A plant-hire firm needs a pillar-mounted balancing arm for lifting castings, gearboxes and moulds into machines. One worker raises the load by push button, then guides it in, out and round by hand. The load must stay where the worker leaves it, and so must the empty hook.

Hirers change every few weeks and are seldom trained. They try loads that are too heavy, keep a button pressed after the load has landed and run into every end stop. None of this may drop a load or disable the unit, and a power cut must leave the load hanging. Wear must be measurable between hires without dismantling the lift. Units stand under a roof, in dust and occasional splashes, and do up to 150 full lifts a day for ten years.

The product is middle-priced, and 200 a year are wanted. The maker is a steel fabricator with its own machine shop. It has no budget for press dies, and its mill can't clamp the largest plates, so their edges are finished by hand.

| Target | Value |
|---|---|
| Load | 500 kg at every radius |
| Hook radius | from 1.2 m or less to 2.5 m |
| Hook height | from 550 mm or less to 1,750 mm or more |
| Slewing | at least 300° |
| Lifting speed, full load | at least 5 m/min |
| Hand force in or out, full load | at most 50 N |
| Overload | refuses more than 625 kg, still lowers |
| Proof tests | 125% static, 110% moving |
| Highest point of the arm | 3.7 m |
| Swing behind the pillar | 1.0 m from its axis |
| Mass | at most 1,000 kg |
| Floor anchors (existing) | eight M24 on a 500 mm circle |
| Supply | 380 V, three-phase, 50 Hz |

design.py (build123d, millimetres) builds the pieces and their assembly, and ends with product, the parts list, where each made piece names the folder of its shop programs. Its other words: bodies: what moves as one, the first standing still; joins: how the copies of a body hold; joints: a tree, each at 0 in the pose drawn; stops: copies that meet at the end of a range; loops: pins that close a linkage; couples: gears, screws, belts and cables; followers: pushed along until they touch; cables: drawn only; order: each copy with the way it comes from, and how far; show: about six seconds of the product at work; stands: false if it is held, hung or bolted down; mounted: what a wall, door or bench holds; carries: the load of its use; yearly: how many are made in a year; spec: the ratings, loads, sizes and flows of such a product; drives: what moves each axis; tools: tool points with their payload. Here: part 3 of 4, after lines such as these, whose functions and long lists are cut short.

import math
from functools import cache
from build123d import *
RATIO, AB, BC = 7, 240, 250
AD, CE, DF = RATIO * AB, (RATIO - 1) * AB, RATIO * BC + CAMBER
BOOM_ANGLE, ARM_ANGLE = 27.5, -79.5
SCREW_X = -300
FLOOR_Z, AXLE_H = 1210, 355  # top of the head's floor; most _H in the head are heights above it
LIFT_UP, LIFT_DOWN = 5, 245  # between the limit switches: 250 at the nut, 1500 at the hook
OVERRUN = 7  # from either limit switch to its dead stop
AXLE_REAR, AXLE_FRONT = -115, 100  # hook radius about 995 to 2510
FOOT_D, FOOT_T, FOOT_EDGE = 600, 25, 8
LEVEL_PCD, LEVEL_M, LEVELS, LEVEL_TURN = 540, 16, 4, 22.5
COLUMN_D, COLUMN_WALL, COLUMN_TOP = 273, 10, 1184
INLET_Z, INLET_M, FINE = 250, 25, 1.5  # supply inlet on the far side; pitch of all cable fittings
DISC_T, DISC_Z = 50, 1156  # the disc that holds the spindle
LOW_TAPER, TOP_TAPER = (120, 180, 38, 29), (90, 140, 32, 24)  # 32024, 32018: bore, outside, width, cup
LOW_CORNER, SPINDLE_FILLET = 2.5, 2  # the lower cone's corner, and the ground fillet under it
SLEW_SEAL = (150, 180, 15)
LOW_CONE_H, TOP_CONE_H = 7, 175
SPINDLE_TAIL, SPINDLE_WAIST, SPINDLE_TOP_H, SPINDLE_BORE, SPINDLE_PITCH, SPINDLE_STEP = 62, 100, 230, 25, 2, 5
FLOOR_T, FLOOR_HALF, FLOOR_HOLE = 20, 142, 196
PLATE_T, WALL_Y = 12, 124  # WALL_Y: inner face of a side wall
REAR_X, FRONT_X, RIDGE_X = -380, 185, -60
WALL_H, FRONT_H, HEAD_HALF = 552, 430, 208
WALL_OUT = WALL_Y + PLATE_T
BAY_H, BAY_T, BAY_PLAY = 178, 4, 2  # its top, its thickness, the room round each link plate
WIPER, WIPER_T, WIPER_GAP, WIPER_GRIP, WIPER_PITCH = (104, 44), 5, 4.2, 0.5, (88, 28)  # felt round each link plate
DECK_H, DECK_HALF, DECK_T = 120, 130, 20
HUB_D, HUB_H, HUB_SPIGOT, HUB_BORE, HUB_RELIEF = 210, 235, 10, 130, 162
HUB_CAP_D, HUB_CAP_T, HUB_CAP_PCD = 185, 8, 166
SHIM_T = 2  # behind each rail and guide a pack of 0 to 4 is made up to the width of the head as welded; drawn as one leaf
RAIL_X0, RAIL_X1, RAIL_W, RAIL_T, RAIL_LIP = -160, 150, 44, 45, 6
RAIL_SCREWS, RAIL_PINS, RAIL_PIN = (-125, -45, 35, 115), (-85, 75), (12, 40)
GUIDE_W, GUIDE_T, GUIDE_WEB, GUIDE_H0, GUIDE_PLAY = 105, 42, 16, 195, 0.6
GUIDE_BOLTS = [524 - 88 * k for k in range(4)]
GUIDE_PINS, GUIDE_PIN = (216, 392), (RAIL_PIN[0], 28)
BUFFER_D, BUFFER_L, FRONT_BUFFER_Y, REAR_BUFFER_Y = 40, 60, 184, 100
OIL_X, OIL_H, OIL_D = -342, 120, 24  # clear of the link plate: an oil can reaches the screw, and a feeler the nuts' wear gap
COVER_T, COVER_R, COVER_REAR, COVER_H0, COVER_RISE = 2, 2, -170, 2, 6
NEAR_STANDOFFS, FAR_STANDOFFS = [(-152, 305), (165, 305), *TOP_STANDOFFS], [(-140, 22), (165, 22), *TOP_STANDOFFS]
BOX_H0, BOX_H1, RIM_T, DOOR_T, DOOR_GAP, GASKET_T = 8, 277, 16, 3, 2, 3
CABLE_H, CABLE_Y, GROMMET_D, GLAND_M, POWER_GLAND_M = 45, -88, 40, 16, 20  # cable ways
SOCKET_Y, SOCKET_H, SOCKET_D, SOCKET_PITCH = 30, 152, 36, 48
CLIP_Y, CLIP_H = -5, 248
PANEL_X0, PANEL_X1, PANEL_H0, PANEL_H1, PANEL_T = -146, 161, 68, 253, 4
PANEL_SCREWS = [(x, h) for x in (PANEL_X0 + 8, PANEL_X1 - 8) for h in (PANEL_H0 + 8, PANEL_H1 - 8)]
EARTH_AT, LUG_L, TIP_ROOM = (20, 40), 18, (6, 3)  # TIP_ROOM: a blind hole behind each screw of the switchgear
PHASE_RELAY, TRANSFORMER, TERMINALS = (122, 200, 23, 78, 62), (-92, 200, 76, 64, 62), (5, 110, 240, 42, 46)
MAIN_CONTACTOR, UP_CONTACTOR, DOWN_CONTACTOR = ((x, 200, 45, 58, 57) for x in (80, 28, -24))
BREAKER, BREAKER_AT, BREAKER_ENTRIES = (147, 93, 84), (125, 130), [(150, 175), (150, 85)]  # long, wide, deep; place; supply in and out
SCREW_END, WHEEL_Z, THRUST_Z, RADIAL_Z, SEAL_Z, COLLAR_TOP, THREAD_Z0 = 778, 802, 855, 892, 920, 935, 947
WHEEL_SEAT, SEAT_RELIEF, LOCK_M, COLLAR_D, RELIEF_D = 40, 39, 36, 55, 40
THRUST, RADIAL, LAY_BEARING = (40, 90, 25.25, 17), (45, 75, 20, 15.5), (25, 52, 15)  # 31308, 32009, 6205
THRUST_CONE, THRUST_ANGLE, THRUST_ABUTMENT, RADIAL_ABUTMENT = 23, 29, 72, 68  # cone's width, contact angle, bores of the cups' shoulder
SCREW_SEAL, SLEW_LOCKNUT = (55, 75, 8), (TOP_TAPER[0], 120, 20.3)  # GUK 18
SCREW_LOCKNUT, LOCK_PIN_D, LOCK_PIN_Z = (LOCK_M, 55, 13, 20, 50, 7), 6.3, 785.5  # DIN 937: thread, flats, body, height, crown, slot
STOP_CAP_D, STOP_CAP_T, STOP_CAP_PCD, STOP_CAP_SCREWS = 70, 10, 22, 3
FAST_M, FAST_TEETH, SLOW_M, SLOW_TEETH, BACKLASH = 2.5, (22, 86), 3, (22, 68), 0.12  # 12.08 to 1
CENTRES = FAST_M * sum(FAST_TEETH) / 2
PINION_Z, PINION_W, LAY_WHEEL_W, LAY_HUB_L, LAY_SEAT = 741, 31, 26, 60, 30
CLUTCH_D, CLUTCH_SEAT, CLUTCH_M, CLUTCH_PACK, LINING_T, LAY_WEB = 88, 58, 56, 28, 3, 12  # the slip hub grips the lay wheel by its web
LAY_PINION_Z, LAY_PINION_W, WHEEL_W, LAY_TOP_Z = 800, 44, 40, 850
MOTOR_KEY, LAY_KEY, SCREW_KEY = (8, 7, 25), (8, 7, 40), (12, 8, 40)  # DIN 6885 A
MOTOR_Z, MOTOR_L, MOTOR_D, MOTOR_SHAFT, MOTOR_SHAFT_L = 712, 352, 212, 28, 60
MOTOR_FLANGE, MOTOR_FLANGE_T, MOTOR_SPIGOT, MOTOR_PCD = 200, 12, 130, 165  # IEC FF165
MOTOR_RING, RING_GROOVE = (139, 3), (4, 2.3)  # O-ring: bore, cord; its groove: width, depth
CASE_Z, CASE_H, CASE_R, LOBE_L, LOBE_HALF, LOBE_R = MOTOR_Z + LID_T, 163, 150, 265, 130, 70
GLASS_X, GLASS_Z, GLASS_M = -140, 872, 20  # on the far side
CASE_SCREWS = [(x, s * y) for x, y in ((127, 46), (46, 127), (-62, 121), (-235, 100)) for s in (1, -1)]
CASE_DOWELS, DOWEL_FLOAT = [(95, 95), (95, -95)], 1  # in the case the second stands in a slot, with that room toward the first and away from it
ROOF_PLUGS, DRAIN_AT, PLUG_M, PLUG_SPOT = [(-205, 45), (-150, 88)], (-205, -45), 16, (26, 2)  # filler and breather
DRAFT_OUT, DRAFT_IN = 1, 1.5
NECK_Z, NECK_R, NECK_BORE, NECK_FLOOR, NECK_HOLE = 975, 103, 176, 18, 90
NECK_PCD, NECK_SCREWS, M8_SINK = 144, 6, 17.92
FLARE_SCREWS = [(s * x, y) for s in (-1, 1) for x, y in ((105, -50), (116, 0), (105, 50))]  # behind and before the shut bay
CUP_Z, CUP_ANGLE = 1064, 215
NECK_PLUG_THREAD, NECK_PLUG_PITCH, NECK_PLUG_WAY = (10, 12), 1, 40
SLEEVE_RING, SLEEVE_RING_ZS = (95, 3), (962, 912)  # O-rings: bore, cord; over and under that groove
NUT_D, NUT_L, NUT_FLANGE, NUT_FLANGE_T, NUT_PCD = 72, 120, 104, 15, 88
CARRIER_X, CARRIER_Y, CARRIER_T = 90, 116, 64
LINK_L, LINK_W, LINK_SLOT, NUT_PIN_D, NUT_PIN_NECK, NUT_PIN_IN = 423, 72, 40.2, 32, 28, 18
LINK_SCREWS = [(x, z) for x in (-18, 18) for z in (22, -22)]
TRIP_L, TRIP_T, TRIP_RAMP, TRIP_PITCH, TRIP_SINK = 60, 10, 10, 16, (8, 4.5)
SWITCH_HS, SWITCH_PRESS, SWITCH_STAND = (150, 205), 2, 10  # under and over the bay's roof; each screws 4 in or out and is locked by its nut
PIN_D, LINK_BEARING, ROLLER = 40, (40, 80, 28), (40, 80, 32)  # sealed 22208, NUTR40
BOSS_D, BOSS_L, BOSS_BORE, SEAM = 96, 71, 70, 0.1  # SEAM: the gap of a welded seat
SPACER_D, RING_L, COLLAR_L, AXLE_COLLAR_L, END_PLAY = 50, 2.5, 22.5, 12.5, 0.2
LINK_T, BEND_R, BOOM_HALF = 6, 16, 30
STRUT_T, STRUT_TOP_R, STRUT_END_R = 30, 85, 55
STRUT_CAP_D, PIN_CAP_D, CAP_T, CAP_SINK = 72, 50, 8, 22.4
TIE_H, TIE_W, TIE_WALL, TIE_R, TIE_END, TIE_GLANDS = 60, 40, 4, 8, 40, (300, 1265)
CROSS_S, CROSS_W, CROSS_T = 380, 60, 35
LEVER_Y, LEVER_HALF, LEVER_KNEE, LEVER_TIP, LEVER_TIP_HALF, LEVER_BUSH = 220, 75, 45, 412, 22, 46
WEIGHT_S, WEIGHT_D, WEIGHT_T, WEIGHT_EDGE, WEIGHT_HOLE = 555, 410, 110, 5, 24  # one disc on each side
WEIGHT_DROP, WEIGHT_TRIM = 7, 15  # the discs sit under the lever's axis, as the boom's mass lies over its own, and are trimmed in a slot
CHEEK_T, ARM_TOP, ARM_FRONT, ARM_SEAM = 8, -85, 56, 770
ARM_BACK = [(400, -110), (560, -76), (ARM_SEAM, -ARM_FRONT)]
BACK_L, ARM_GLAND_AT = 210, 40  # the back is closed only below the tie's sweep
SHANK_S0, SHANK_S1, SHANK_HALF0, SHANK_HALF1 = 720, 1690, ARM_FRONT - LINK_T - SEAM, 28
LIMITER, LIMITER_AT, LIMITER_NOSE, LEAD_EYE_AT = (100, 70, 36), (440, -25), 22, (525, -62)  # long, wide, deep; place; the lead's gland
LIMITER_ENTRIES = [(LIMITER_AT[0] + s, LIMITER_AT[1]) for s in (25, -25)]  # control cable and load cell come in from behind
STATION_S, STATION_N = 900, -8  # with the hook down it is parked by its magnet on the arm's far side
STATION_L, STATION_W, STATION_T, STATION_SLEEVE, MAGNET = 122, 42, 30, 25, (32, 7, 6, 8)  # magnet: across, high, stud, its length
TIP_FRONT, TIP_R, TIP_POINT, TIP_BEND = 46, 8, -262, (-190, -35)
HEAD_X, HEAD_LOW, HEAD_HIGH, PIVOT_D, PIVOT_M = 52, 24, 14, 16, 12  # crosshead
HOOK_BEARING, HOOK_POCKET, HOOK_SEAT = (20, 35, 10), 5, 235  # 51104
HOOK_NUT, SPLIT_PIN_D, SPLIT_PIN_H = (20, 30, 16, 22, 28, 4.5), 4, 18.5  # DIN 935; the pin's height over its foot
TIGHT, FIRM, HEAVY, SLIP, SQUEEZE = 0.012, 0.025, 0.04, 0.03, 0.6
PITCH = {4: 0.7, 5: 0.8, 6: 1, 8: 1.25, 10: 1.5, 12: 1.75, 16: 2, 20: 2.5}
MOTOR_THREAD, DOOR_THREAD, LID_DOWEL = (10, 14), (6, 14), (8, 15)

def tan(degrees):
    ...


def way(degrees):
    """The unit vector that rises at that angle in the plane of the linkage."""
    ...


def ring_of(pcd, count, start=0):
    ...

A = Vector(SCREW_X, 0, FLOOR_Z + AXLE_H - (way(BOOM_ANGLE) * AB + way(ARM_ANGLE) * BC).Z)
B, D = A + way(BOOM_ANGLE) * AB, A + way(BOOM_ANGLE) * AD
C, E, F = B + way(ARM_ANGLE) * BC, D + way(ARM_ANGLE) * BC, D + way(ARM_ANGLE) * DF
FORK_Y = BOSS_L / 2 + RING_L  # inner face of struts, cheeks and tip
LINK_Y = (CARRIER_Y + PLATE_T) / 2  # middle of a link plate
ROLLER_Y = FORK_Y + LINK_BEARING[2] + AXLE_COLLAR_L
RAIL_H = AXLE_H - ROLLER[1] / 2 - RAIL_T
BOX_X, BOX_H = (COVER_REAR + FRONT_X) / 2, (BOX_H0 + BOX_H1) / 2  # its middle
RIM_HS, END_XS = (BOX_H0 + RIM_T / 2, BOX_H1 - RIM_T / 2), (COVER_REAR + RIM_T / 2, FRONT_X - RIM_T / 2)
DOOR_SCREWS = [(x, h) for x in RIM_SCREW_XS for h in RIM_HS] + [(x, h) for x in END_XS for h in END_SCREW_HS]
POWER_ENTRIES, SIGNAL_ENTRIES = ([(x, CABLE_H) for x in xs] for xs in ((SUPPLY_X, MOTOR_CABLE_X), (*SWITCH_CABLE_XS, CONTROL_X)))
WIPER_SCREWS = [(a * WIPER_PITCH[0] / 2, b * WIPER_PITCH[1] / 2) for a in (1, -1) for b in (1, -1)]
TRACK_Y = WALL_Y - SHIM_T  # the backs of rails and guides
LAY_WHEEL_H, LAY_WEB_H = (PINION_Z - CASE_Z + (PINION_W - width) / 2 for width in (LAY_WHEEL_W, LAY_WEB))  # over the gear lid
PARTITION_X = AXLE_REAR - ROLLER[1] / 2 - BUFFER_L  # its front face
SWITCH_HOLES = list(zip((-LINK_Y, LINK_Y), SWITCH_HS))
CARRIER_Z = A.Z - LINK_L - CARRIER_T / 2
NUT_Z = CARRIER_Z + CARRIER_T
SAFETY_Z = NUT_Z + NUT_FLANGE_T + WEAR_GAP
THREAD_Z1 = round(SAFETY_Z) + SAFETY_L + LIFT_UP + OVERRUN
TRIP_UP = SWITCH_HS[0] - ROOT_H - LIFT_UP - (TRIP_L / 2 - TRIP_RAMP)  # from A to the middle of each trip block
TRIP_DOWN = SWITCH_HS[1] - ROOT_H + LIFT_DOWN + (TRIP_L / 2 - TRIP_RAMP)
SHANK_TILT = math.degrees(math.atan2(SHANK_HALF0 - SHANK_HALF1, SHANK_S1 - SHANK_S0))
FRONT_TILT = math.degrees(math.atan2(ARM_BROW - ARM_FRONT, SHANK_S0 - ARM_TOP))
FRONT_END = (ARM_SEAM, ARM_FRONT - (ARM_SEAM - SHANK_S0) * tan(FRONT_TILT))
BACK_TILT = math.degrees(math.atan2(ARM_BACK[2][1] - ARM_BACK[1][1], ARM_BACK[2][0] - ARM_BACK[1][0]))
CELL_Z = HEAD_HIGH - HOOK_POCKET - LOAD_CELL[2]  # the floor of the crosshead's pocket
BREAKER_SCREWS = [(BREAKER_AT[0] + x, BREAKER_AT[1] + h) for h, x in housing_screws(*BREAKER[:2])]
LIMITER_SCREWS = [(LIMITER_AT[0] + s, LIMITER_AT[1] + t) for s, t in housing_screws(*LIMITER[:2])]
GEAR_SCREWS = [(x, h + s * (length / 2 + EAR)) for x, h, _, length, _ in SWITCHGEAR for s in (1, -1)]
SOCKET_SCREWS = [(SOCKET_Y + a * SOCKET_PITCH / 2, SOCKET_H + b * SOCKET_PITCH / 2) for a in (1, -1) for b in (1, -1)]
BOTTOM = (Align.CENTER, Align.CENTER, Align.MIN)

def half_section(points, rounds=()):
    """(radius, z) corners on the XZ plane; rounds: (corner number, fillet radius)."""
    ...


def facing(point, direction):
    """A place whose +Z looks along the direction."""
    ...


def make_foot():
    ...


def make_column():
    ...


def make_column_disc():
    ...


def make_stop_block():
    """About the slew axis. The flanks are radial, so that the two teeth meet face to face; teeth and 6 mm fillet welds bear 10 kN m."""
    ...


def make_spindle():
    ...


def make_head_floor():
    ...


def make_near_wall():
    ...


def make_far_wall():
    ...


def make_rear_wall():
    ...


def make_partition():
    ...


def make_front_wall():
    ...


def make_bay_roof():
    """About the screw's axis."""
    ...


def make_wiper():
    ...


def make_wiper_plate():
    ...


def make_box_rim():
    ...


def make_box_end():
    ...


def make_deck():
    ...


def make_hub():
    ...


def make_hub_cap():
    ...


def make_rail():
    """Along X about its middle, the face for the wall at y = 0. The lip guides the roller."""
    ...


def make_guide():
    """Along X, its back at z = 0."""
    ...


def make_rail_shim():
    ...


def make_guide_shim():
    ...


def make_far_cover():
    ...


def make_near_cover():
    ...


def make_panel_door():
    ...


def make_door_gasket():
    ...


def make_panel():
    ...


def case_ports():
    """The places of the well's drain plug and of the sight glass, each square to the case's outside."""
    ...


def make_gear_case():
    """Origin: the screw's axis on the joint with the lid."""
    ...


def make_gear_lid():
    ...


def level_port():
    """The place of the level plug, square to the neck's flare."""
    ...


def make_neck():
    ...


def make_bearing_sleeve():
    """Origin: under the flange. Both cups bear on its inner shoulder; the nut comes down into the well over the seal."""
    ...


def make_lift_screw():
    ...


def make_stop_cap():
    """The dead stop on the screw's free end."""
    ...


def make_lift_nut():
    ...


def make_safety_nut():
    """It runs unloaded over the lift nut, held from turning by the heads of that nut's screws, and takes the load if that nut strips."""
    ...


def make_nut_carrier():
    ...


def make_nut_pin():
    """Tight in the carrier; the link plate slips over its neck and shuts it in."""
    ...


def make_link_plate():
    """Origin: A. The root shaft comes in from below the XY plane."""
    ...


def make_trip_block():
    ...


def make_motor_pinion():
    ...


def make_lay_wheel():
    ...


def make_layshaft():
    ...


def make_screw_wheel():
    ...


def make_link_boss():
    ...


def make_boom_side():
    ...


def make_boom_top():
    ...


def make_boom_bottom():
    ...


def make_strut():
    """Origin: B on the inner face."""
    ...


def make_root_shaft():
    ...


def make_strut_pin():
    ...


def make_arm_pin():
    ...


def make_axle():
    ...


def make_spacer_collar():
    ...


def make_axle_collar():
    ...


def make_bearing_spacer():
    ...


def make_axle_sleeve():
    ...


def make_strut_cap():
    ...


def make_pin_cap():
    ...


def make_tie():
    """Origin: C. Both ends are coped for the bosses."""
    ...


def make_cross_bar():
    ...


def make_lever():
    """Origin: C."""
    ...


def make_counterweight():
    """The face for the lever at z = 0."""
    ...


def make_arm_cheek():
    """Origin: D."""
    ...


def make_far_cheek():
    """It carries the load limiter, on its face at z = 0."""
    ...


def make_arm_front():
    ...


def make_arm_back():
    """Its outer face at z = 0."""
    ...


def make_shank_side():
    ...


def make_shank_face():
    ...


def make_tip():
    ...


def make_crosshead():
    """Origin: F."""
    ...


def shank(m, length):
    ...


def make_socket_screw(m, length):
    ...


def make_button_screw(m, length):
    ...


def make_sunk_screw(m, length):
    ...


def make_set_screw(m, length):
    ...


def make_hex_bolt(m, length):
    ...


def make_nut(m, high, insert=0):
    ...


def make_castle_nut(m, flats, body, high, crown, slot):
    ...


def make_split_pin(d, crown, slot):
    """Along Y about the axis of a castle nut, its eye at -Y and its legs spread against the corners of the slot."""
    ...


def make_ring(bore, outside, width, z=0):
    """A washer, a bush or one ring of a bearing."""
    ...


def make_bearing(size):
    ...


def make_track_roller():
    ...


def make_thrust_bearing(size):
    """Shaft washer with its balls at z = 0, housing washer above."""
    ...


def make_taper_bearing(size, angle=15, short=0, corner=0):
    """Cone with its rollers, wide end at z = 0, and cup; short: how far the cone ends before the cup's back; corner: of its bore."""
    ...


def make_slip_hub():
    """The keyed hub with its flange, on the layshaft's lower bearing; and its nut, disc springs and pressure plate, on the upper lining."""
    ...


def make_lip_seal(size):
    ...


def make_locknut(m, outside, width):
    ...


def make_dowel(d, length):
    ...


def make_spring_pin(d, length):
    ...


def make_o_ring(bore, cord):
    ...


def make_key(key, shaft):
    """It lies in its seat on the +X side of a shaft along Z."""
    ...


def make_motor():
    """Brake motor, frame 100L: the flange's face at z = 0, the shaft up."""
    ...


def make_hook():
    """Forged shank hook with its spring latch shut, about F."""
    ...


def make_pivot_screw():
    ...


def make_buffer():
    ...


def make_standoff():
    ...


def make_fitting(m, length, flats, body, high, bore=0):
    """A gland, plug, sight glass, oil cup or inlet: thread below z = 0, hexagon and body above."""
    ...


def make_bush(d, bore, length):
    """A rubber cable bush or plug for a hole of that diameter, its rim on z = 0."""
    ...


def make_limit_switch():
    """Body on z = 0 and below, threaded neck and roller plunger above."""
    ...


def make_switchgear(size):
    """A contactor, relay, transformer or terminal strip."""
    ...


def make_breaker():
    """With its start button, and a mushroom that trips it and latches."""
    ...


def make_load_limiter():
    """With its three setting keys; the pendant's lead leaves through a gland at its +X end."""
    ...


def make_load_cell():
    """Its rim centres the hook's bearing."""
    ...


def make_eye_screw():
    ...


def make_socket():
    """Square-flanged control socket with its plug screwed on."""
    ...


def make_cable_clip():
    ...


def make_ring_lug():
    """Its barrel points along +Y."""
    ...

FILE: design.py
def make_button_station():
    """Up, down and mushroom stop buttons in a slim pendant with a threaded insert in its back; the lead enters through a sleeve at its +X end."""
    with BuildPart() as station:
        with BuildSketch():
            RectangleRounded(STATION_L, STATION_W, 6)
        extrude(amount=STATION_T)
        with Locations((0, 0, STATION_T), (-36, 0, STATION_T)):
            Cylinder(12, 6, align=BOTTOM)
        with Locations((38, 0, STATION_T)):
            Cone(9, 16, 14, align=BOTTOM)
        with Locations(facing((STATION_L / 2, 0, STATION_T / 2), (1, 0, 0))):
            Cone(9, 6, STATION_SLEEVE, align=BOTTOM)
            Cylinder(4, STATION_SLEEVE, align=BOTTOM, mode=Mode.SUBTRACT)
        Cylinder(MAGNET[2] / 2, MAGNET[3] + 2, align=BOTTOM, mode=Mode.SUBTRACT)
    return station.part


def make_pot_magnet():
    across, high, m, length = MAGNET
    with BuildPart() as magnet:
        revolve(half_section([*shank(m, length), (across / 2, 0), (across / 2, high), (0, high)]))
    return magnet.part


# ---- Places
def link(pin, angle):
    """X along a link from its pin, Y across it, Z toward the viewer."""
    return Pos(pin) * Rot(0, -angle, 0) * Rot(90, 0, 0)


def both(place, offset):
    """The near and the far copy, each with +Z outward."""
    return [place * Pos(0, 0, offset), place * Rot(180, 0, 0) * Pos(0, 0, offset)]


def pair(place, offset, thickness):
    """The near and the far copy of a plate, the same way up."""
    return [place * Pos(0, 0, offset), place * Pos(0, 0, -offset - thickness)]


def across(x):
    """A cross wall of the head: X along y, Y up, Z forward."""
    return Location(Plane((x, 0, FLOOR_Z), (0, 1, 0), (1, 0, 0)))


def on_screw(z, turn=0):
    return Pos(SCREW_X, 0, z) * Rot(0, 0, turn)


def on_layshaft(z, turn=0):
    return Pos(SCREW_X - CENTRES, 0, z) * Rot(0, 0, turn)


HEAD, FLIP = link((0, 0, FLOOR_Z), 0), Rot(180, 0, 0)
BOOM, STRUT, TIE, ARM = link(A, BOOM_ANGLE), link(B, ARM_ANGLE), link(C, BOOM_ANGLE), link(D, ARM_ANGLE)
AT_A, AT_B, AT_C, AT_D, AT_E, AT_F = (link(p, 0) for p in (A, B, C, D, E, F))
BOSSES = [AT_A, AT_B, AT_D, AT_C, AT_E]
LAY_TURN = 180 / FAST_TEETH[1]
SCREW_TURN = (180 - LAY_TURN * SLOW_TEETH[0]) / SLOW_TEETH[1]
PANEL = HEAD * Pos(0, 0, WALL_OUT + PANEL_T)
SWITCHES = [Location(Plane((PARTITION_X + SWITCH_STAND, y, FLOOR_Z + h), (0, 0, 1), (-1, 0, 0))) for y, h in SWITCH_HOLES]
TRIPS = [Location(Plane((SCREW_X + LINK_W / 2, y, A.Z + z), (0, 0, 1), (1, 0, 0))) for y, z in ((-LINK_Y, TRIP_UP), (LINK_Y, TRIP_DOWN))]
STATION = ARM * Pos(STATION_S, STATION_N, -FORK_Y - MAGNET[1]) * FLIP
FAR_CHEEK = ARM * Pos(0, 0, -FORK_Y - CHEEK_T)
BACK_PLATE = ARM * Pos(*ARM_BACK[1]) * Rot(0, 0, BACK_TILT) * Rot(-90, 0, 0)
SOCKET = across(FRONT_X + PLATE_T) * Pos(SOCKET_Y, SOCKET_H)
WEIGHTS = TIE * Pos(-WEIGHT_S, -WEIGHT_DROP)

if __name__ == "__main__":
    stop_block, rail, guide, rail_shim, guide_shim = make_stop_block(), make_rail(), make_guide(), make_rail_shim(), make_guide_shim()
    nut_pin, link_plate, trip_block, link_boss = make_nut_pin(), make_link_plate(), make_trip_block(), make_link_boss()
    boom_side, strut, cross_bar, lever, counterweight = make_boom_side(), make_strut(), make_cross_bar(), make_lever(), make_counterweight()
    shank_side, shank_face, arm_pin, strut_cap, pin_cap_ = make_shank_side(), make_shank_face(), make_arm_pin(), make_strut_cap(), make_pin_cap()
    box_rim, box_end, wiper, wiper_plate, axle_collar = make_box_rim(), make_box_end(), make_wiper(), make_wiper_plate(), make_axle_collar()
    spacer_ring, spacer_collar, bearing_spacer, axle_sleeve = make_ring(PIN_D + 0.1, SPACER_D, RING_L), make_spacer_collar(), make_bearing_spacer(), make_axle_sleeve()
    low_cone, low_cup = make_taper_bearing(LOW_TAPER, corner=LOW_CORNER)
    top_cone, top_cup = make_taper_bearing(TOP_TAPER)
    link_inner, link_outer = make_bearing(LINK_BEARING)
    lay_inner, lay_outer = make_bearing(LAY_BEARING)
    radial_inner, radial_outer = make_taper_bearing(RADIAL)
    thrust_cone, thrust_cup = make_taper_bearing(THRUST, THRUST_ANGLE, THRUST[2] - THRUST_CONE)
    slip_hub, slip_nut = make_slip_hub()
    hook_shaft, hook_housing = make_thrust_bearing(HOOK_BEARING)
    roller_inner, roller_tyre = make_track_roller()
    stator, rotor = make_motor()
    switch_body, plunger = make_limit_switch()
    socket, plug = make_socket()
    level_screw, cap_screw, pivot_screw = make_set_screw(LEVEL_M, FOOT_T), make_sunk_screw(10, 25), make_pivot_screw()
    rail_pin, lid_dowel, buffer, standoff = make_spring_pin(*RAIL_PIN), make_dowel(LID_DOWEL[0], 28), make_buffer(), make_standoff()
    guide_pin, neck_plug, lining = make_spring_pin(*GUIDE_PIN), make_set_screw(NECK_PLUG_THREAD[0], 8), make_ring(CLUTCH_SEAT, CLUTCH_D, LINING_T)
    gland, power_gland = make_fitting(GLAND_M, 8, 20, 19, 22, 8), make_fitting(POWER_GLAND_M, 10, 24, 23, 26, 11)
    oil_plug, sleeve_ring, (well_port, glass_port) = make_fitting(PLUG_M, 12, 22, 0, 0), make_o_ring(*SLEEVE_RING), case_ports()
    weight_nut, switch_nut, contactor = make_nut(20, 18, 6), make_nut(12, 6), make_switchgear(MAIN_CONTACTOR)
    link_seats = [p for at in BOSSES for p in both(at, BOSS_L / 2 - LINK_BEARING[2])] + both(AT_C, FORK_Y)

    roller_seats = both(AT_A, CARRIER_Y / 2 + PLATE_T + RING_L) + both(AT_C, ROLLER_Y)
    outside = [(side, facing((0, side * WALL_OUT, FLOOR_Z), (0, side, 0))) for side in (-1, 1)]
    on_walls = lambda points, lift=0: [Pos(x, side * lift, h) * place for side, place in outside for x, h in points]
    rail_h, rail_x = RAIL_H + RAIL_T / 2, (RAIL_X0 + RAIL_X1) / 2
    guide_seats = [Location(Plane((SCREW_X, s * WALL_Y, FLOOR_Z + GUIDE_H0), (0, 0, 1), (0, -s, 0))) for s in (-1, 1)]
    wiper_seats = [on_screw(FLOOR_Z + BAY_H) * Pos(0, y) for y in (-LINK_Y, LINK_Y)]
    motor_bolts = [on_screw(MOTOR_Z - MOTOR_FLANGE_T) * Pos(x, y) * FLIP for x, y in ring_of(MOTOR_PCD, 4, 45)]
    hook_seat = Pos(F) * Pos(0, 0, HEAD_HIGH - HOOK_POCKET + HOOK_BEARING[2])

    assembly = Compound(children=[
        Pos(0, 0, 0) * make_foot(),  # Foot-1
        Pos(0, 0, FOOT_T) * make_column(),  # Column-1
        Pos(0, 0, DISC_Z - DISC_T) * make_column_disc(),  # Column disc-1
        Pos(0, 0, DISC_Z) * make_spindle(),  # Spindle-1
        Pos(0, 0, DISC_Z) * Rot(0, 0, 180) * stop_block,  # Stop block-1
        Pos(0, 0, FLOOR_Z - FLOOR_T) * FLIP * stop_block,  # Stop block-2
        *[Pos(x, y, FOOT_T) * level_screw for x, y in ring_of(LEVEL_PCD, LEVELS, LEVEL_TURN)],  # Levelling screw
        facing((0, COLUMN_D / 2, INLET_Z), (0, 1, 0)) * make_fitting(INLET_M, 14, 32, 30, 34),  # Supply inlet-1
        Pos(0, 0, FLOOR_Z + LOW_CONE_H) * low_cone,  # Lower slew cone-1
        Pos(0, 0, FLOOR_Z + LOW_CONE_H) * low_cup,  # Lower slew cup-1
        Pos(0, 0, FLOOR_Z + TOP_CONE_H + TOP_TAPER[2]) * FLIP * top_cone,  # Upper slew cone-1
        Pos(0, 0, FLOOR_Z + TOP_CONE_H + TOP_TAPER[2]) * FLIP * top_cup,  # Upper slew cup-1
        Pos(0, 0, FLOOR_Z - HUB_SPIGOT) * make_lip_seal(SLEW_SEAL),  # Slew seal-1
        Pos(0, 0, FLOOR_Z + TOP_CONE_H + TOP_TAPER[2]) * make_locknut(*SLEW_LOCKNUT),  # Slew locknut-1
        Pos(0, 0, FLOOR_Z - FLOOR_T) * make_head_floor(),  # Head floor-1
        Pos(0, 0, FLOOR_Z) * make_hub(),  # Hub-1
        Pos(0, 0, FLOOR_Z + DECK_H) * make_deck(),  # Deck-1
        HEAD * Pos(0, 0, WALL_Y) * make_near_wall(),  # Near wall-1
        HEAD * Pos(0, 0, -WALL_OUT) * make_far_wall(),  # Far wall-1
        across(REAR_X) * make_rear_wall(),  # Rear wall-1
        across(PARTITION_X - PLATE_T) * make_partition(),  # Partition-1
        across(FRONT_X) * make_front_wall(),  # Front wall-1
        on_screw(FLOOR_Z + BAY_H - BAY_T) * make_bay_roof(),  # Bay roof-1
        *[place * Pos(0, 0, (WIPER_GAP - WIPER_T) / 2) * wiper for place in wiper_seats],  # Wiper
        *[place * Pos(0, 0, WIPER_GAP) * wiper_plate for place in wiper_seats],  # Wiper plate
        *[place * Pos(x, y, WIPER_GAP + COVER_T) * make_button_screw(4, 10) for place in wiper_seats for x, y in WIPER_SCREWS],  # Wiper screw
        *[HEAD * Pos(BOX_X, h + RIM_T / 2, WALL_OUT) * Rot(90, 0, 0) * box_rim for h in RIM_HS],  # Box rim
        *[HEAD * Pos(x - RIM_T / 2, BOX_H, WALL_OUT) * Rot(0, 0, 90) * Rot(90, 0, 0) * box_end for x in END_XS],  # Box end
        Pos(0, 0, FLOOR_Z + HUB_H) * make_hub_cap(),  # Hub cap-1
        *[Pos(x, y, FLOOR_Z + HUB_H + HUB_CAP_T) * make_socket_screw(6, 20) for x, y in ring_of(HUB_CAP_PCD, 4, 45)],  # Hub cap screw
        *[Pos(rail_x, 0, FLOOR_Z + RAIL_H) * Rot(0, 0, turn) * Pos(0, -TRACK_Y, 0) * rail for turn in (0, 180)],  # Rail
        *[place * rail_shim for place in pair(HEAD * Pos(RAIL_X0, rail_h), TRACK_Y, SHIM_T)],  # Rail shim
        *[place * make_socket_screw(12, 30) for place in on_walls([(x, rail_h) for x in RAIL_SCREWS])],  # Rail screw
        *[place * rail_pin for place in on_walls([(x, rail_h) for x in RAIL_PINS], -RAIL_PIN[1])],  # Rail pin
        *[place * Pos(0, 0, SHIM_T) * guide for place in guide_seats],  # Guide
        *[place * guide_shim for place in guide_seats],  # Guide shim
        *[place * guide_pin for place in on_walls([(SCREW_X, h) for h in GUIDE_PINS], -GUIDE_PIN[1])],  # Guide pin
        *[place * make_ring(13, 24, 2.5) for place in on_walls([(SCREW_X, h) for h in GUIDE_BOLTS])],  # Guide washer
        *[place * make_hex_bolt(12, 30) for place in on_walls([(SCREW_X, h) for h in GUIDE_BOLTS], 2.5)],  # Guide bolt
        *[facing((FRONT_X, s * FRONT_BUFFER_Y, C.Z), (-1, 0, 0)) * buffer for s in (-1, 1)],  # Buffer
        *[facing((PARTITION_X, s * REAR_BUFFER_Y, C.Z), (1, 0, 0)) * buffer for s in (-1, 1)],  # Buffer
        HEAD * Pos(OIL_X, OIL_H, WALL_OUT) * make_bush(OIL_D, 0, 10),  # Oiling plug-1
        *[HEAD * Pos(x, h, WALL_OUT) * standoff for x, h in NEAR_STANDOFFS],  # Standoff
        *[HEAD * Pos(x, h, -WALL_OUT) * FLIP * standoff for x, h in FAR_STANDOFFS],  # Standoff
        HEAD * Pos(0, 0, HEAD_HALF) * make_near_cover(),  # Near cover-1
        HEAD * Pos(0, 0, -HEAD_HALF) * make_far_cover(),  # Far cover-1
        *[HEAD * Pos(x, h, HEAD_HALF) * make_button_screw(6, 12) for x, h in NEAR_STANDOFFS],  # Cover screw
        *[HEAD * Pos(x, h, -HEAD_HALF) * FLIP * make_button_screw(6, 12) for x, h in FAR_STANDOFFS],  # Cover screw
        HEAD * Pos(0, 0, HEAD_HALF - DOOR_T) * make_panel_door(),  # Panel door-1
        HEAD * Pos(0, 0, HEAD_HALF - DOOR_T - GASKET_T) * make_door_gasket(),  # Door gasket-1
        *[HEAD * Pos(x, h, HEAD_HALF) * make_button_screw(6, 16) for x, h in DOOR_SCREWS],  # Door screw
        PANEL * Pos(0, 0, -PANEL_T) * make_panel(),  # Panel-1
        *[PANEL * Pos(x, h) * make_button_screw(6, 12) for x, h in PANEL_SCREWS],  # Panel screw
        HEAD * Pos(*EARTH_AT, WALL_OUT) * make_ring(6.4, 11, 1),  # Earth lock washer-1
        HEAD * Pos(*EARTH_AT, WALL_OUT + 1) * make_ring_lug(),  # Earth lug-1
        HEAD * Pos(*EARTH_AT, WALL_OUT + 2) * make_socket_screw(6, 12),  # Earth screw-1
        HEAD * Pos(*BREAKER_AT, -WALL_OUT) * Rot(0, 0, 90) * FLIP * make_breaker(),  # Breaker-1
        *[HEAD * Pos(x, h, -WALL_OUT - 3) * FLIP * make_socket_screw(4, 12) for x, h in BREAKER_SCREWS],  # Breaker screw
        PANEL * Pos(*PHASE_RELAY[:2]) * make_switchgear(PHASE_RELAY),  # Phase relay-1
        *[PANEL * Pos(*size[:2]) * contactor for size in (MAIN_CONTACTOR, UP_CONTACTOR, DOWN_CONTACTOR)],  # Contactor
        PANEL * Pos(*TRANSFORMER[:2]) * make_switchgear(TRANSFORMER),  # Transformer-1
        PANEL * Pos(*TERMINALS[:2]) * make_switchgear(TERMINALS),  # Terminal strip-1
        *[PANEL * Pos(x, h, 3) * make_socket_screw(4, 8) for x, h in GEAR_SCREWS],  # Switchgear screw
        across(REAR_X) * Pos(CABLE_Y, CABLE_H) * FLIP * power_gland,  # Motor cable gland-1
        across(PARTITION_X) * Pos(CABLE_Y, CABLE_H) * power_gland,  # Motor cable gland-2
        HEAD * Pos(*POWER_ENTRIES[1], WALL_Y) * FLIP * power_gland,  # Motor cable gland-3
        HEAD * Pos(*POWER_ENTRIES[0], WALL_Y) * FLIP * power_gland,  # Supply gland-1
        *[HEAD * Pos(x, h, -WALL_Y) * power_gland for x, h in BREAKER_ENTRIES],  # Supply gland
        Pos(0, 0, FLOOR_Z + HUB_H + HUB_CAP_T) * make_bush(GROMMET_D, 11, 8),  # Hub grommet-1
        SOCKET * socket,  # Control socket-1
        SOCKET * plug,  # Control plug-1
        *[across(FRONT_X + PLATE_T + 3) * Pos(y, h) * make_socket_screw(4, 12) for y, h in SOCKET_SCREWS],  # Socket screw
        across(FRONT_X + PLATE_T) * Pos(CLIP_Y, CLIP_H) * Rot(0, 0, 90) * make_cable_clip(),  # Cable clip-1
        across(FRONT_X + PLATE_T + 2) * Pos(CLIP_Y, CLIP_H) * make_button_screw(5, 10),  # Clip screw-1
        *[place * switch_body for place in SWITCHES],  # Limit switch
        *[place * plunger for place in SWITCHES],  # Switch plunger
        *[place * Pos(0, 0, SWITCH_STAND) * FLIP * switch_nut for place in SWITCHES],  # Switch nut
        on_screw(NECK_Z) * make_neck(),  # Neck-1
        *[on_screw(FLOOR_Z) * Pos(x, y) * make_socket_screw(12, 40) for x, y in FLARE_SCREWS],  # Drive screw
        *[on_screw(NECK_Z + NECK_FLOOR) * Pos(x, y) * make_sunk_screw(8, 30) for x, y in ring_of(NECK_PCD, NECK_SCREWS, 30)],  # Neck screw
        on_screw(CUP_Z, CUP_ANGLE) * facing((NECK_R + (CUP_Z - NECK_Z + 8) * tan(DRAFT_OUT), 0, 0), (1, 0, 0)) * make_fitting(10, 10, 14, 30, 32),  # Oil cup-1
        on_screw(NECK_Z) * level_port() * neck_plug,  # Neck plug-1
        on_screw(CASE_Z) * well_port * neck_plug,  # Neck plug-2
        on_screw(CASE_Z) * glass_port * make_fitting(GLASS_M, 10, 27, 22, 10),  # Sight glass-1
        on_screw(CASE_Z) * make_gear_case(),  # Gear case-1
        on_screw(MOTOR_Z) * make_gear_lid(),  # Gear lid-1
        *[on_screw(MOTOR_Z) * Pos(x, y) * FLIP * make_socket_screw(8, 40) for x, y in CASE_SCREWS],  # Lid screw
        *[on_screw(CASE_Z - 14) * Pos(x, y) * lid_dowel for x, y in CASE_DOWELS],  # Lid dowel
        on_screw(CASE_Z + CASE_H - PLUG_SPOT[1]) * Pos(*ROOF_PLUGS[0]) * oil_plug,  # Oil plug-1
        on_screw(CASE_Z + CASE_H - PLUG_SPOT[1]) * Pos(*ROOF_PLUGS[1]) * make_fitting(PLUG_M, 12, 22, 18, 14),  # Breather-1
        on_screw(MOTOR_Z) * Pos(*DRAIN_AT) * FLIP * oil_plug,  # Oil plug-2
        on_screw(NECK_Z) * make_bearing_sleeve(),  # Bearing sleeve-1
        *[on_screw(z + RING_GROOVE[0] / 2) * sleeve_ring for z in SLEEVE_RING_ZS],  # Sleeve ring
        on_screw(MOTOR_Z) * stator,  # Motor-1
        on_screw(MOTOR_Z) * rotor,  # Motor rotor-1
        *[place * make_ring(10.5, 20, 2) for place in motor_bolts],  # Motor washer
        *[place * Pos(0, 0, 2) * make_hex_bolt(10, 25) for place in motor_bolts],  # Motor bolt
        on_screw(MOTOR_Z + RING_GROOVE[1] / 2) * make_o_ring(*MOTOR_RING),  # Motor ring-1
        on_screw(PINION_Z + PINION_W / 2) * make_key(MOTOR_KEY, MOTOR_SHAFT),  # Motor key-1
        on_screw(PINION_Z) * make_motor_pinion(),  # Motor pinion-1
        on_layshaft(CASE_Z, LAY_TURN) * make_layshaft(),  # Layshaft-1
        on_layshaft(CASE_Z + LAY_WHEEL_H, LAY_TURN) * make_lay_wheel(),  # Lay wheel-1
        on_layshaft(CASE_Z, LAY_TURN) * slip_hub,  # Slip hub-1
        *[on_layshaft(CASE_Z + LAY_WEB_H + z) * lining for z in (-LINING_T, LAY_WEB)],  # Slip lining
        on_layshaft(CASE_Z + LAY_WEB_H + LAY_WEB + LINING_T, LAY_TURN) * slip_nut,  # Slip nut-1
        on_layshaft(CASE_Z + LAY_HUB_L / 2, LAY_TURN) * make_key(LAY_KEY, LAY_SEAT),  # Lay key-1
        *[on_layshaft(z) * lay_inner for z in (CASE_Z - LAY_BEARING[2], LAY_TOP_Z)],  # Lay bearing inner
        *[on_layshaft(z) * lay_outer for z in (CASE_Z - LAY_BEARING[2], LAY_TOP_Z)],  # Lay bearing outer
        on_screw(THREAD_Z0, SCREW_TURN) * make_lift_screw(),  # Lift screw-1
        on_screw(WHEEL_Z, SCREW_TURN) * make_screw_wheel(),  # Screw wheel-1
        on_screw((WHEEL_Z + THRUST_Z) / 2, SCREW_TURN) * make_key(SCREW_KEY, WHEEL_SEAT),  # Screw key-1
        on_screw(WHEEL_Z, SCREW_TURN) * FLIP * make_castle_nut(*SCREW_LOCKNUT),  # Screw locknut-1
        on_screw(LOCK_PIN_Z, SCREW_TURN) * make_split_pin(LOCK_PIN_D, *SCREW_LOCKNUT[4:]),  # Locknut pin-1
        on_screw(THRUST_Z) * thrust_cone,  # Thrust cone-1
        on_screw(THRUST_Z) * thrust_cup,  # Thrust cup-1
        on_screw(RADIAL_Z + RADIAL[2]) * FLIP * radial_inner,  # Screw bearing inner-1
        on_screw(RADIAL_Z + RADIAL[2]) * FLIP * radial_outer,  # Screw bearing outer-1
        on_screw(SEAL_Z) * make_lip_seal(SCREW_SEAL),  # Screw seal-1
        on_screw(THREAD_Z1, SCREW_TURN) * make_stop_cap(),  # Stop cap-1
        *[on_screw(THREAD_Z1 + STOP_CAP_T, SCREW_TURN) * Pos(x, y) * make_sunk_screw(8, 25) for x, y in ring_of(STOP_CAP_PCD, STOP_CAP_SCREWS)],  # Stop cap screw
        on_screw(NUT_Z) * make_lift_nut(),  # Lift nut-1
        on_screw(SAFETY_Z) * make_safety_nut(),  # Safety nut-1
        on_screw(CARRIER_Z + CARRIER_T / 2) * make_nut_carrier(),  # Nut carrier-1
        *[on_screw(NUT_Z + NUT_FLANGE_T) * Pos(x, y) * make_socket_screw(8, 25) for x, y in ring_of(NUT_PCD, 4, 45)],  # Nut screw
        *[place * nut_pin for place in both(AT_A * Pos(0, -LINK_L), CARRIER_Y / 2 - NUT_PIN_IN)],  # Nut pin
        *[place * link_plate for place in pair(AT_A, CARRIER_Y / 2, PLATE_T)],  # Link plate
        *[p * make_button_screw(8, 25) for x, z in LINK_SCREWS for p in both(AT_A * Pos(x, z - LINK_L), CARRIER_Y / 2 + PLATE_T)],  # Link screw
        *[place * trip_block for place in TRIPS],  # Trip block
        *[place * Pos(s * TRIP_PITCH / 2, 0, TRIP_T - TRIP_SINK[1]) * make_socket_screw(4, 12) for place in TRIPS for s in (1, -1)],  # Trip screw
        AT_A * make_root_shaft(),  # Root shaft-1
        *[place * roller_inner for place in roller_seats],  # Roller inner
        *[place * roller_tyre for place in roller_seats],  # Roller tyre
        *[place * link_boss for place in BOSSES],  # Link boss
        *[place * link_inner for place in link_seats],  # Link bearing inner
        *[place * link_outer for place in link_seats],  # Link bearing outer
        *[place * Pos(0, 0, LINK_BEARING[2] - BOSS_L / 2) * bearing_spacer for place in BOSSES],  # Bearing spacer
        *[place * spacer_ring for place in both(AT_A, CARRIER_Y / 2 + PLATE_T)],  # Spacer ring
        *[place * spacer_ring for at in BOSSES[1:] for place in both(at, BOSS_L / 2)],  # Spacer ring
        on_screw(THRUST_Z + THRUST_CONE) * spacer_ring,  # Spacer ring-11
        *[place * spacer_collar for place in both(AT_A, BOSS_L / 2)],  # Spacer collar
        *[place * axle_collar for place in both(AT_C, ROLLER_Y - AXLE_COLLAR_L)],  # Axle collar
        *[place * boom_side for place in pair(BOOM, BOOM_HALF - LINK_T, LINK_T)],  # Boom side
        BOOM * make_boom_top(),  # Boom top-1
        BOOM * make_boom_bottom(),  # Boom bottom-1
        *[place * strut for place in both(STRUT, FORK_Y)],  # Strut
        AT_B * make_strut_pin(),  # Strut pin-1
        *[place * strut_cap for place in both(AT_B, FORK_Y + STRUT_T)],  # Strut cap
        *[place * cap_screw for place in both(AT_B, FORK_Y + STRUT_T + CAP_T)],  # Cap screw
        AT_C * make_axle(),  # Axle-1
        *[place * axle_sleeve for place in both(AT_C, ROLLER_Y + ROLLER[2])],  # Axle sleeve
        *[place * make_ring(17, 50, 3) for place in both(AT_C, LEVER_Y + PLATE_T + END_PLAY)],  # Axle washer
        *[place * make_hex_bolt(16, 30) for place in both(AT_C, LEVER_Y + PLATE_T + END_PLAY + 3)],  # Axle bolt
        TIE * make_tie(),  # Tie-1
        *[place * cross_bar for place in both(TIE * Pos(CROSS_S, 0), TIE_W / 2)],  # Cross bar
        *[place * lever for place in pair(TIE, LEVER_Y, PLATE_T)],  # Lever
        *[place * make_ring(PIN_D + 0.06, LEVER_BUSH + HEAVY, PLATE_T) for place in both(TIE, LEVER_Y)],  # Lever bush
        *[place * make_ring(17, 30, 3) for place in both(TIE * Pos(CROSS_S, 0), LEVER_Y + PLATE_T)],  # Lever washer
        *[place * make_hex_bolt(16, 40) for place in both(TIE * Pos(CROSS_S, 0), LEVER_Y + PLATE_T + 3)],  # Lever bolt
        *[place * counterweight for place in both(WEIGHTS, LEVER_Y + PLATE_T)],  # Counterweight
        *[place * make_ring(21, 37, 3) for y in (LEVER_Y + PLATE_T + WEIGHT_T, LEVER_Y - 3) for place in both(WEIGHTS, y)],  # Weight washer
        *[place * make_hex_bolt(20, 160) for place in both(WEIGHTS, LEVER_Y + PLATE_T + WEIGHT_T + 3)],  # Weight bolt
        *[place * FLIP * weight_nut for place in both(WEIGHTS, LEVER_Y - 3)],  # Weight nut
        *[TIE * facing((s, -TIE_H / 2, 0), (0, -1, 0)) * gland for s in TIE_GLANDS],  # Gland
        BACK_PLATE * Pos(ARM_GLAND_AT, 0) * FLIP * gland,  # Gland-3
        *[FAR_CHEEK * Pos(s, t, CHEEK_T) * gland for s, t in LIMITER_ENTRIES],  # Gland
        *[HEAD * Pos(x, h, WALL_Y) * FLIP * gland for x, h in SIGNAL_ENTRIES],  # Gland
        ARM * Pos(0, 0, FORK_Y) * make_arm_cheek(),  # Arm cheek-1
        FAR_CHEEK * make_far_cheek(),  # Far cheek-1
        ARM * Pos(*FRONT_END) * Rot(0, 0, -FRONT_TILT) * Rot(90, 0, 0) * make_arm_front(),  # Arm front-1
        BACK_PLATE * make_arm_back(),  # Arm back-1
        *[place * shank_side for place in pair(ARM * Pos(SHANK_S0, 0), FORK_Y - LINK_T, LINK_T)],  # Shank side
        *[ARM * Rot(turn, 0, 0) * Pos(SHANK_S0, SHANK_HALF0) * Rot(0, 0, -SHANK_TILT) * Rot(90, 0, 0) * shank_face for turn in (0, 180)],  # Shank face
        ARM * Pos(DF, TIP_FRONT) * Rot(90, 0, 0) * make_tip(),  # Tip-1
        *[place * arm_pin for place in (AT_D, AT_E)],  # Arm pin
        *[place * pin_cap_ for at in (AT_D, AT_E) for place in both(at, FORK_Y + CHEEK_T)],  # Pin cap
        *[place * cap_screw for at in (AT_D, AT_E) for place in both(at, FORK_Y + CHEEK_T + CAP_T)],  # Cap screw
        FAR_CHEEK * Pos(*LIMITER_AT) * FLIP * make_load_limiter(),  # Load limiter-1
        *[FAR_CHEEK * Pos(s, t, -3) * FLIP * make_socket_screw(4, 10) for s, t in LIMITER_SCREWS],  # Limiter screw
        FAR_CHEEK * Pos(*LEAD_EYE_AT) * FLIP * make_eye_screw(),  # Lead eye-1
        STATION * make_button_station(),  # Button station-1
        STATION * FLIP * make_pot_magnet(),  # Station magnet-1
        Pos(F) * make_crosshead(),  # Crosshead-1
        Pos(F) * Pos(0, 0, CELL_Z) * make_load_cell(),  # Load cell-1
        *[place * pivot_screw for place in both(AT_F, FORK_Y - 0.5)],  # Pivot screw
        hook_seat * FLIP * hook_housing,  # Hook housing washer-1
        hook_seat * FLIP * hook_shaft,  # Hook shaft washer-1
        Pos(F) * make_hook(),  # Hook-1
        hook_seat * make_castle_nut(*HOOK_NUT),  # Hook nut-1
        hook_seat * Pos(0, 0, SPLIT_PIN_H) * make_split_pin(SPLIT_PIN_D, *HOOK_NUT[4:]),  # Split pin-1
    ])


# ---- The product
RED, YELLOW, BLUE, DARK = "#c8192b paint", "#f9c90f paint", "#4c35ad paint", "#352747 paint"
S235, S355, C45, CRMO, CASE_STEEL, IRON = "mild steel S235", "structural steel S355", "steel C45", "alloy steel 42CrMo4", "case-hardening steel 16MnCr5", "cast iron"
MOTOR = "brake motor 100L-4, 380 V 2.2 kW 1420 rpm, 30 N m spring brake, oil-tight flange FF165"
CLUTCH = "friction torque limiter for running in oil, 88x60, bore 30, set to 55 N m"
UP, DOWN, NEAR, FAR, FRONT, BACK = [0, 0, 1], [0, 0, -1], [0, -1, 0], [0, 1, 0], [1, 0, 0], [-1, 0, 0]
ALONG_BOOM, OVER_BOOM, ALONG_ARM, ARM_OUT = way(BOOM_ANGLE), way(BOOM_ANGLE + 90), way(ARM_ANGLE), way(ARM_ANGLE + 90)


def made(material, finish, *names):
    return {name: {"folder": name.lower().replace(" ", "_"), "material": material, "finish": finish} for name in names}


def unit(name, finish="steel", material="steel", **more):
    return {"bought": name, "finish": finish, "material": material, **more}


def rings(name, first, second, grams):
    return {first: unit(name, grams=round(0.35 * grams)), second: unit(name, grams=round(0.65 * grams))}


def male(d, pitch, z0, z1):
    return {"male": True, "d": d, "pitch": pitch, "from": [0, 0, z0], "to": [0, 0, z1]}


def female(d, pitch, z0, z1):
    return {**male(d, pitch, z0, z1), "male": False}


def n(name, *numbers):
    return [f"{name}-{k}" for k in numbers]


def upto(name, count):
    return n(name, *range(1, count + 1))


def one(*names):
    return [f"{name}-1" for name in names]


def put(copies, direction=None, travel=None, **more):
    return {"put": copies, **({"from": direction, "travel": travel} if direction else {}), **more}


def from_sides(name, near, far, travel):
    return [put(n(name, *near), NEAR, travel), put(n(name, *far), FAR, travel)]

def bearing(k):
    return [f"Link bearing inner-{k}", f"Link bearing outer-{k}"]


def roller(k):
    return [f"Roller inner-{k}", f"Roller tyre-{k}"]


def fill_boss(k):
    return [put(bearing(2 * k - 1), NEAR, 25), put(n("Bearing spacer", k), FAR, 60), put(bearing(2 * k), FAR, 25)]


def hinge(name, on, moves, at, axis, **more):
    return {"name": name, "type": "hinge", "on": on, "moves": moves, "at": at, "axis": axis, **more}


def slide(name, on, moves, at, axis, ends, **more):
    return {"name": name, "type": "slide", "on": on, "moves": moves, "at": at, "axis": axis, "range": ends, **more}


def welded(first, *others):
    return [[first, other, "weld"] for other in others]


def on_tie(s, across_tie):
    return C + ALONG_BOOM * s + OVER_BOOM * across_tie


def on_arm(s, forward, y=0):
    return D + ALONG_ARM * s + ARM_OUT * forward + Vector(0, y, 0)


def terminal(size, end, dx=0, out=38):
    """A terminal at the upper (1) or lower (-1) end of a piece of switchgear."""
    return Vector(size[0] + dx, -WALL_OUT - PANEL_T - out, FLOOR_Z + size[1] + end * size[3] / 2)


def jumper(a, b, rise, d=4):
    """Wires that loop from one terminal to another at the same end."""
    apex = (a + b) / 2 + Vector(0, 0, rise)
    return {"d": d, "finish": "black PVC", "through": [["head", a, [0, 0, rise]], ["head", apex, (b - a).normalized()], ["head", b, [0, 0, -rise]]]}


def riser(a, b, d=4, finish="black PVC"):
    return {"d": d, "finish": finish, "through": [["head", a, UP], ["head", b, UP]]}


def cable(d, *points):
    return {"d": d, "finish": "black rubber", "through": [list(p) for p in points]}


def gland_way(entry, side, out=False):
    """A cable's points through a gland in the near (-1) or far (1) wall: from inside the head, or out into it."""
    x, h = entry
    ends = (WALL_OUT, WALL_Y - 26) if out else (WALL_Y - 26, WALL_OUT)
    return [("head", [x, side * y, FLOOR_Z + h], [0, -side if out else side, 0]) for y in ends]


def into_limiter(entry):
    return [("arm", on_arm(*entry, y), FAR) for y in (FORK_Y - 22, FORK_Y + CHEEK_T)]


def lead_loop(y):
    """The parked pendant's lead hangs in a loop behind the arm."""
    return [("arm", on_arm(s, forward, y), heading) for s, forward, heading in (
        (STATION_S, -55, DOWN), (1230, -90, ALONG_ARM), (1260, -60, ARM_OUT), (1230, -30, -ALONG_ARM))]


def plumb(lift, reach):
    span = C - A + Vector(reach, 0, -lift)
    at_c = math.acos((BC ** 2 + span.length ** 2 - AB ** 2) / (2 * BC * span.length))
    return {"lift": lift, "reach.slide": reach, "hook swing": round(math.degrees(math.atan2(span.Z, span.X) - at_c) - ARM_ANGLE, 1)}


REACH, LIFT = [AXLE_REAR - C.X, AXLE_FRONT - C.X], [-LIFT_DOWN - OVERRUN, LIFT_UP + OVERRUN]
WAY_Z, LEAD_S, LEAD_Y = FLOOR_Z + CABLE_H, LIMITER_AT[0] + LIMITER[0] / 2 + LIMITER_NOSE, FORK_Y + MAGNET[1] + STATION_T / 2
GLAND_TIP, CLIP = TIE_H / 2 + 22, Vector(FRONT_X + PLATE_T + 6.5, CLIP_Y, FLOOR_Z + CLIP_H + 14)
ARM_GLAND, ARM_GLAND_WAY = (BACK_PLATE * Pos(ARM_GLAND_AT, 0)).position, way(ARM_ANGLE + BACK_TILT - 90)

product = {
    "name": "Pillar-mounted balance crane, 500 kg at 2.5 m",
    "yearly": 200,
    "pieces": {
        **made(S235, RED, "Foot", "Column", "Hub cap", "Gear lid"),
        **made(S355, RED, "Column disc", "Hub", "Head floor", "Deck", "Near wall", "Far wall", "Rear wall", "Partition", "Front wall"),
        **made(S235, RED, "Bay roof", "Box rim", "Box end"),
        **made(CRMO, RED, "Stop block"),
        **made("steel DC01", RED, "Near cover", "Far cover", "Panel door"),
        **made("galvanised steel DX51D", "zinc steel", "Panel", "Wiper plate", "Rail shim", "Guide shim"),
        **made("felt", "grey felt", "Wiper"),
        **made("foam", "black rubber", "Door gasket"),
        **made(IRON, RED, "Neck", "Gear case"),
        **made(IRON, BLUE, "Counterweight"),
        **made(C45, "steel", "Spindle", "Lift screw", "Bearing sleeve", "Rail", "Guide"),
        **made(C45, "blackened steel", "Stop cap", "Nut carrier", "Trip block"),
        **made(C45, BLUE, "Crosshead"),
        **made("phosphor bronze", "bronze", "Lift nut", "Safety nut"),
        **made(CASE_STEEL, "steel", "Motor pinion", "Layshaft"),
        **made(CRMO, "steel", "Lay wheel", "Screw wheel", "Nut pin", "Root shaft", "Strut pin", "Arm pin", "Axle"),
        **made(S355, "blackened steel", "Link plate", "Spacer collar", "Axle collar", "Bearing spacer", "Axle sleeve"),
        **made(S355, YELLOW, "Link boss", "Boom side", "Boom top", "Boom bottom", "Strut", "Tie", "Arm cheek", "Far cheek", "Arm front", "Arm back",
               "Shank side", "Shank face"),
        **made(S235, YELLOW, "Cross bar", "Lever", "Strut cap", "Pin cap"),
        **made(S235, BLUE, "Tip"),
        **rings("tapered roller bearing 32024, 120x180x38", "Lower slew cup", "Lower slew cone", 3300),
        **rings("tapered roller bearing 32018, 90x140x32", "Upper slew cup", "Upper slew cone", 1700),
        # The pivots only rock: at rated load a bearing takes 19 kN, and 41 kN when the load bumps a slew stop, against a static rating of 90 kN.
        **rings("sealed spherical roller bearing BS2-2208-2RS, 40x80x28", "Link bearing inner", "Link bearing outer", 570),
        **rings("sealed ball bearing 6205-2RS, 25x52x15", "Lay bearing inner", "Lay bearing outer", 130),
        **rings("tapered roller bearing 32009, 45x75x20", "Screw bearing outer", "Screw bearing inner", 340),
        **rings("tapered roller bearing 31308, 40x90x25.25", "Thrust cup", "Thrust cone", 730),
        **rings("thrust ball bearing 51104, 20x35x10", "Hook housing washer", "Hook shaft washer", 40),
        **rings("track roller bearing NUTR40, 40x80x32", "Roller inner", "Roller tyre", 820),
        "Motor": unit(MOTOR, DARK, "cast iron", grams=29000),
        "Motor rotor": unit(MOTOR, grams=9000),
        "Slip hub": unit(CLUTCH, threads=[male(CLUTCH_M, FINE, LAY_HUB_L, LAY_HUB_L - CLUTCH_PACK)]),
        "Slip nut": unit(CLUTCH, threads=[female(CLUTCH_M, FINE, CLUTCH_PACK / 2, CLUTCH_PACK)]),
        "Slip lining": unit("friction lining for oil, 58x88x3", "bronze", "sintered bronze"),
        "Slew seal": unit("shaft seal 150x180x15", "black rubber", "rubber NBR", grams=235),
        "Screw seal": unit("shaft seal 55x75x8", "black rubber", "rubber NBR", grams=30),
        "Motor ring": {"bought": "ORING 139x3", "finish": "black rubber", "material": "rubber NBR"},
        "Sleeve ring": {"bought": "ORING 95x3", "finish": "black rubber", "material": "rubber NBR"},
        "Slew locknut": unit("self-locking shaft nut GUK 18, M90x2", threads=[female(TOP_TAPER[0], SPINDLE_PITCH, 0, SLEW_LOCKNUT[2])]),
        "Screw locknut": unit("low castle nut DIN 937, M36x1.5", threads=[female(LOCK_M, FINE, 0, SCREW_LOCKNUT[3])]),
        "Locknut pin": unit("split pin DIN 94, 6.3x63", "zinc steel", set=True),
        "Motor key": unit("parallel key DIN 6885 A 8x7x25"),
        "Lay key": unit("parallel key DIN 6885 A 8x7x40"),
        "Screw key": unit("parallel key DIN 6885 A 12x8x40"),
        "Lever bush": unit("sintered bronze bush 40x46, cut to 12 long", "bronze", "sintered bronze"),
        "Hook": unit("forged shank hook 0.63 t, M20, with spring latch, drilled for a split pin", "#5f66d6 paint", threads=[male(20, 2.5, 46, 19)]),
        "Pivot screw": unit("low-head shoulder screw 16x7, M12", BLUE, threads=[male(PIVOT_M, 1.75, 0, -13)]),
        "Buffer": unit("polyurethane buffer 40x60, stud M10", "#f2b01e plastic", "TPU", grams=110, threads=[male(10, 1.5, 0, -PLATE_T)]),
        "Standoff": unit("hexagon standoff M6x70, male and female", "zinc steel", threads=[male(6, 1, 0, -10), female(6, 1, 70, 56)]),
        "Oiling plug": unit("rubber blanking plug 24", "#f2b01e plastic", "rubber NBR", grams=7),
        "Oil plug": unit("oil plug M16x1.5 with seal", RED, threads=[male(PLUG_M, FINE, 0, -12)]),
        "Breather": unit("breather plug M16x1.5 with seal", RED, threads=[male(PLUG_M, FINE, 0, -12)]),
        "Oil cup": unit("angle oiler with ball valve and sealed screw cap, M10x1", RED, grams=60, threads=[male(10, 1, 0, -10)]),
        "Neck plug": unit("taper plug DIN 906, M10x1", RED, threads=[male(NECK_PLUG_THREAD[0], NECK_PLUG_PITCH, 0, -8)]),
        "Sight glass": unit("oil sight glass M20x1.5 with seal", "aluminium", "aluminium", grams=25, threads=[male(GLASS_M, FINE, 0, -10)]),
        "Hub grommet": unit("cable grommet 40, for 11 mm cable", "black rubber", "rubber NBR", grams=14),
        # Each gland is bought with the seal for its cable, 4 to 8 across, and has an O-ring under its hexagon
        "Gland": unit("cable gland M16x1.5", "black plastic", "PA6", grams=8, threads=[male(GLAND_M, FINE, 0, -8)]),
        **dict.fromkeys(("Motor cable gland", "Supply gland"), unit("cable gland M20x1.5", "black plastic", "PA6", grams=14, threads=[male(POWER_GLAND_M, FINE, 0, -10)])),
        "Cable clip": unit("cable clip for 8 mm cable", "black plastic", "PA6", grams=2),
        "Supply inlet": unit("power connector M25x1.5, 3 poles and earth, 400 V 20 A, earthed metal shell", "blackened steel", "aluminium", grams=110,
                             threads=[male(INLET_M, FINE, 0, -14)]),
        "Control socket": unit("square-flange connector socket, 5 poles, 250 V 5 A", "blackened steel", "aluminium", grams=90),
        "Control plug": unit("keyed connector plug with coupling ring, 5 poles, 250 V 5 A", "aluminium", "aluminium", grams=80),
        "Limit switch": unit("roller plunger limit switch M12x1, normally closed, 250 V 15 A", "black plastic", "bakelite", grams=50, threads=[male(12, 1, 34, 0)]),
        "Switch plunger": unit("roller plunger limit switch M12x1, normally closed, 250 V 15 A", grams=10),
        "Breaker": unit("motor-protective breaker in an IP55 housing with latching mushroom stop, 3 poles, 400 V, 4 to 6.3 A", "#f2b01e plastic", "PC V0", grams=720),
        "Phase relay": unit("phase-sequence relay 380 V", "grey plastic", "PA6 V0", grams=110),
        "Contactor": unit("contactor, 3 poles, 400 V 12 A, coil 36 V, interlock contact", "grey plastic", "PA6 V0", grams=190),
        "Transformer": unit("fused control transformer 380 V to 36 V, 50 VA", "dark grey paint", grams=1300),
        "Terminal strip": unit("terminal strip, 16 ways, 600 V 25 A", "#2f3338 plastic", "PA6 V0", grams=380),
        "Load cell": unit("ring load cell 20.5x42x19, 10 kN, with lead", material="stainless steel 304", grams=130),
        "Load limiter": unit("load limiter for one load cell, IP65, 36 V, break contact 3 A, set by keys", "grey plastic", "PC V0", grams=260),
        "Lead eye": unit("eye screw M6x8", "zinc steel", threads=[male(6, 1, 0, -CHEEK_T)]),
        "Button station": unit("hand pendant: up, down and emergency stop, 36 V 3 A", "#f2b01e plastic", "ABS V0", grams=190,
                               threads=[female(MAGNET[2], PITCH[MAGNET[2]], 0, MAGNET[3] + 2)]),
        "Station magnet": unit("ferrite pot magnet 32x7, stud M6, 80 N", "zinc steel", grams=30, threads=[male(MAGNET[2], PITCH[MAGNET[2]], 0, -MAGNET[3])]),
        # Spacer rings are made up with shims to the measured gap of each fork and of the screw's bearings
        "Spacer ring": unit("support ring DIN 988 SS 40x50x2.5"),
        "Axle washer": unit("large washer DIN 9021, 17x50x3", YELLOW),
        "Levelling screw": {"bought": "ISO4026 M16x25", "finish": RED},
        "Hub cap screw": {"bought": "ISO4762 M6x20"},
        "Rail screw": {"bought": "ISO4762 M12x30"},
        "Rail pin": unit("slotted spring pin DIN 1481, 12x40"),
        "Guide pin": unit("slotted spring pin DIN 1481, 12x28", RED),
        "Guide washer": {"bought": "ISO7089 M12", "finish": "blackened steel"},
        "Guide bolt": {"bought": "ISO4017 M12x30", "finish": "blackened steel"},
        "Cover screw": {"bought": "ISO7380 M6x12", "finish": RED},
        "Door screw": {"bought": "ISO7380 M6x16", "finish": RED},
        "Panel screw": {"bought": "ISO7380 M6x12"},
        "Wiper screw": {"bought": "ISO7380 M4x10"},
        "Breaker screw": {"bought": "ISO4762 M4x12"},
        "Limiter screw": {"bought": "ISO4762 M4x10"},
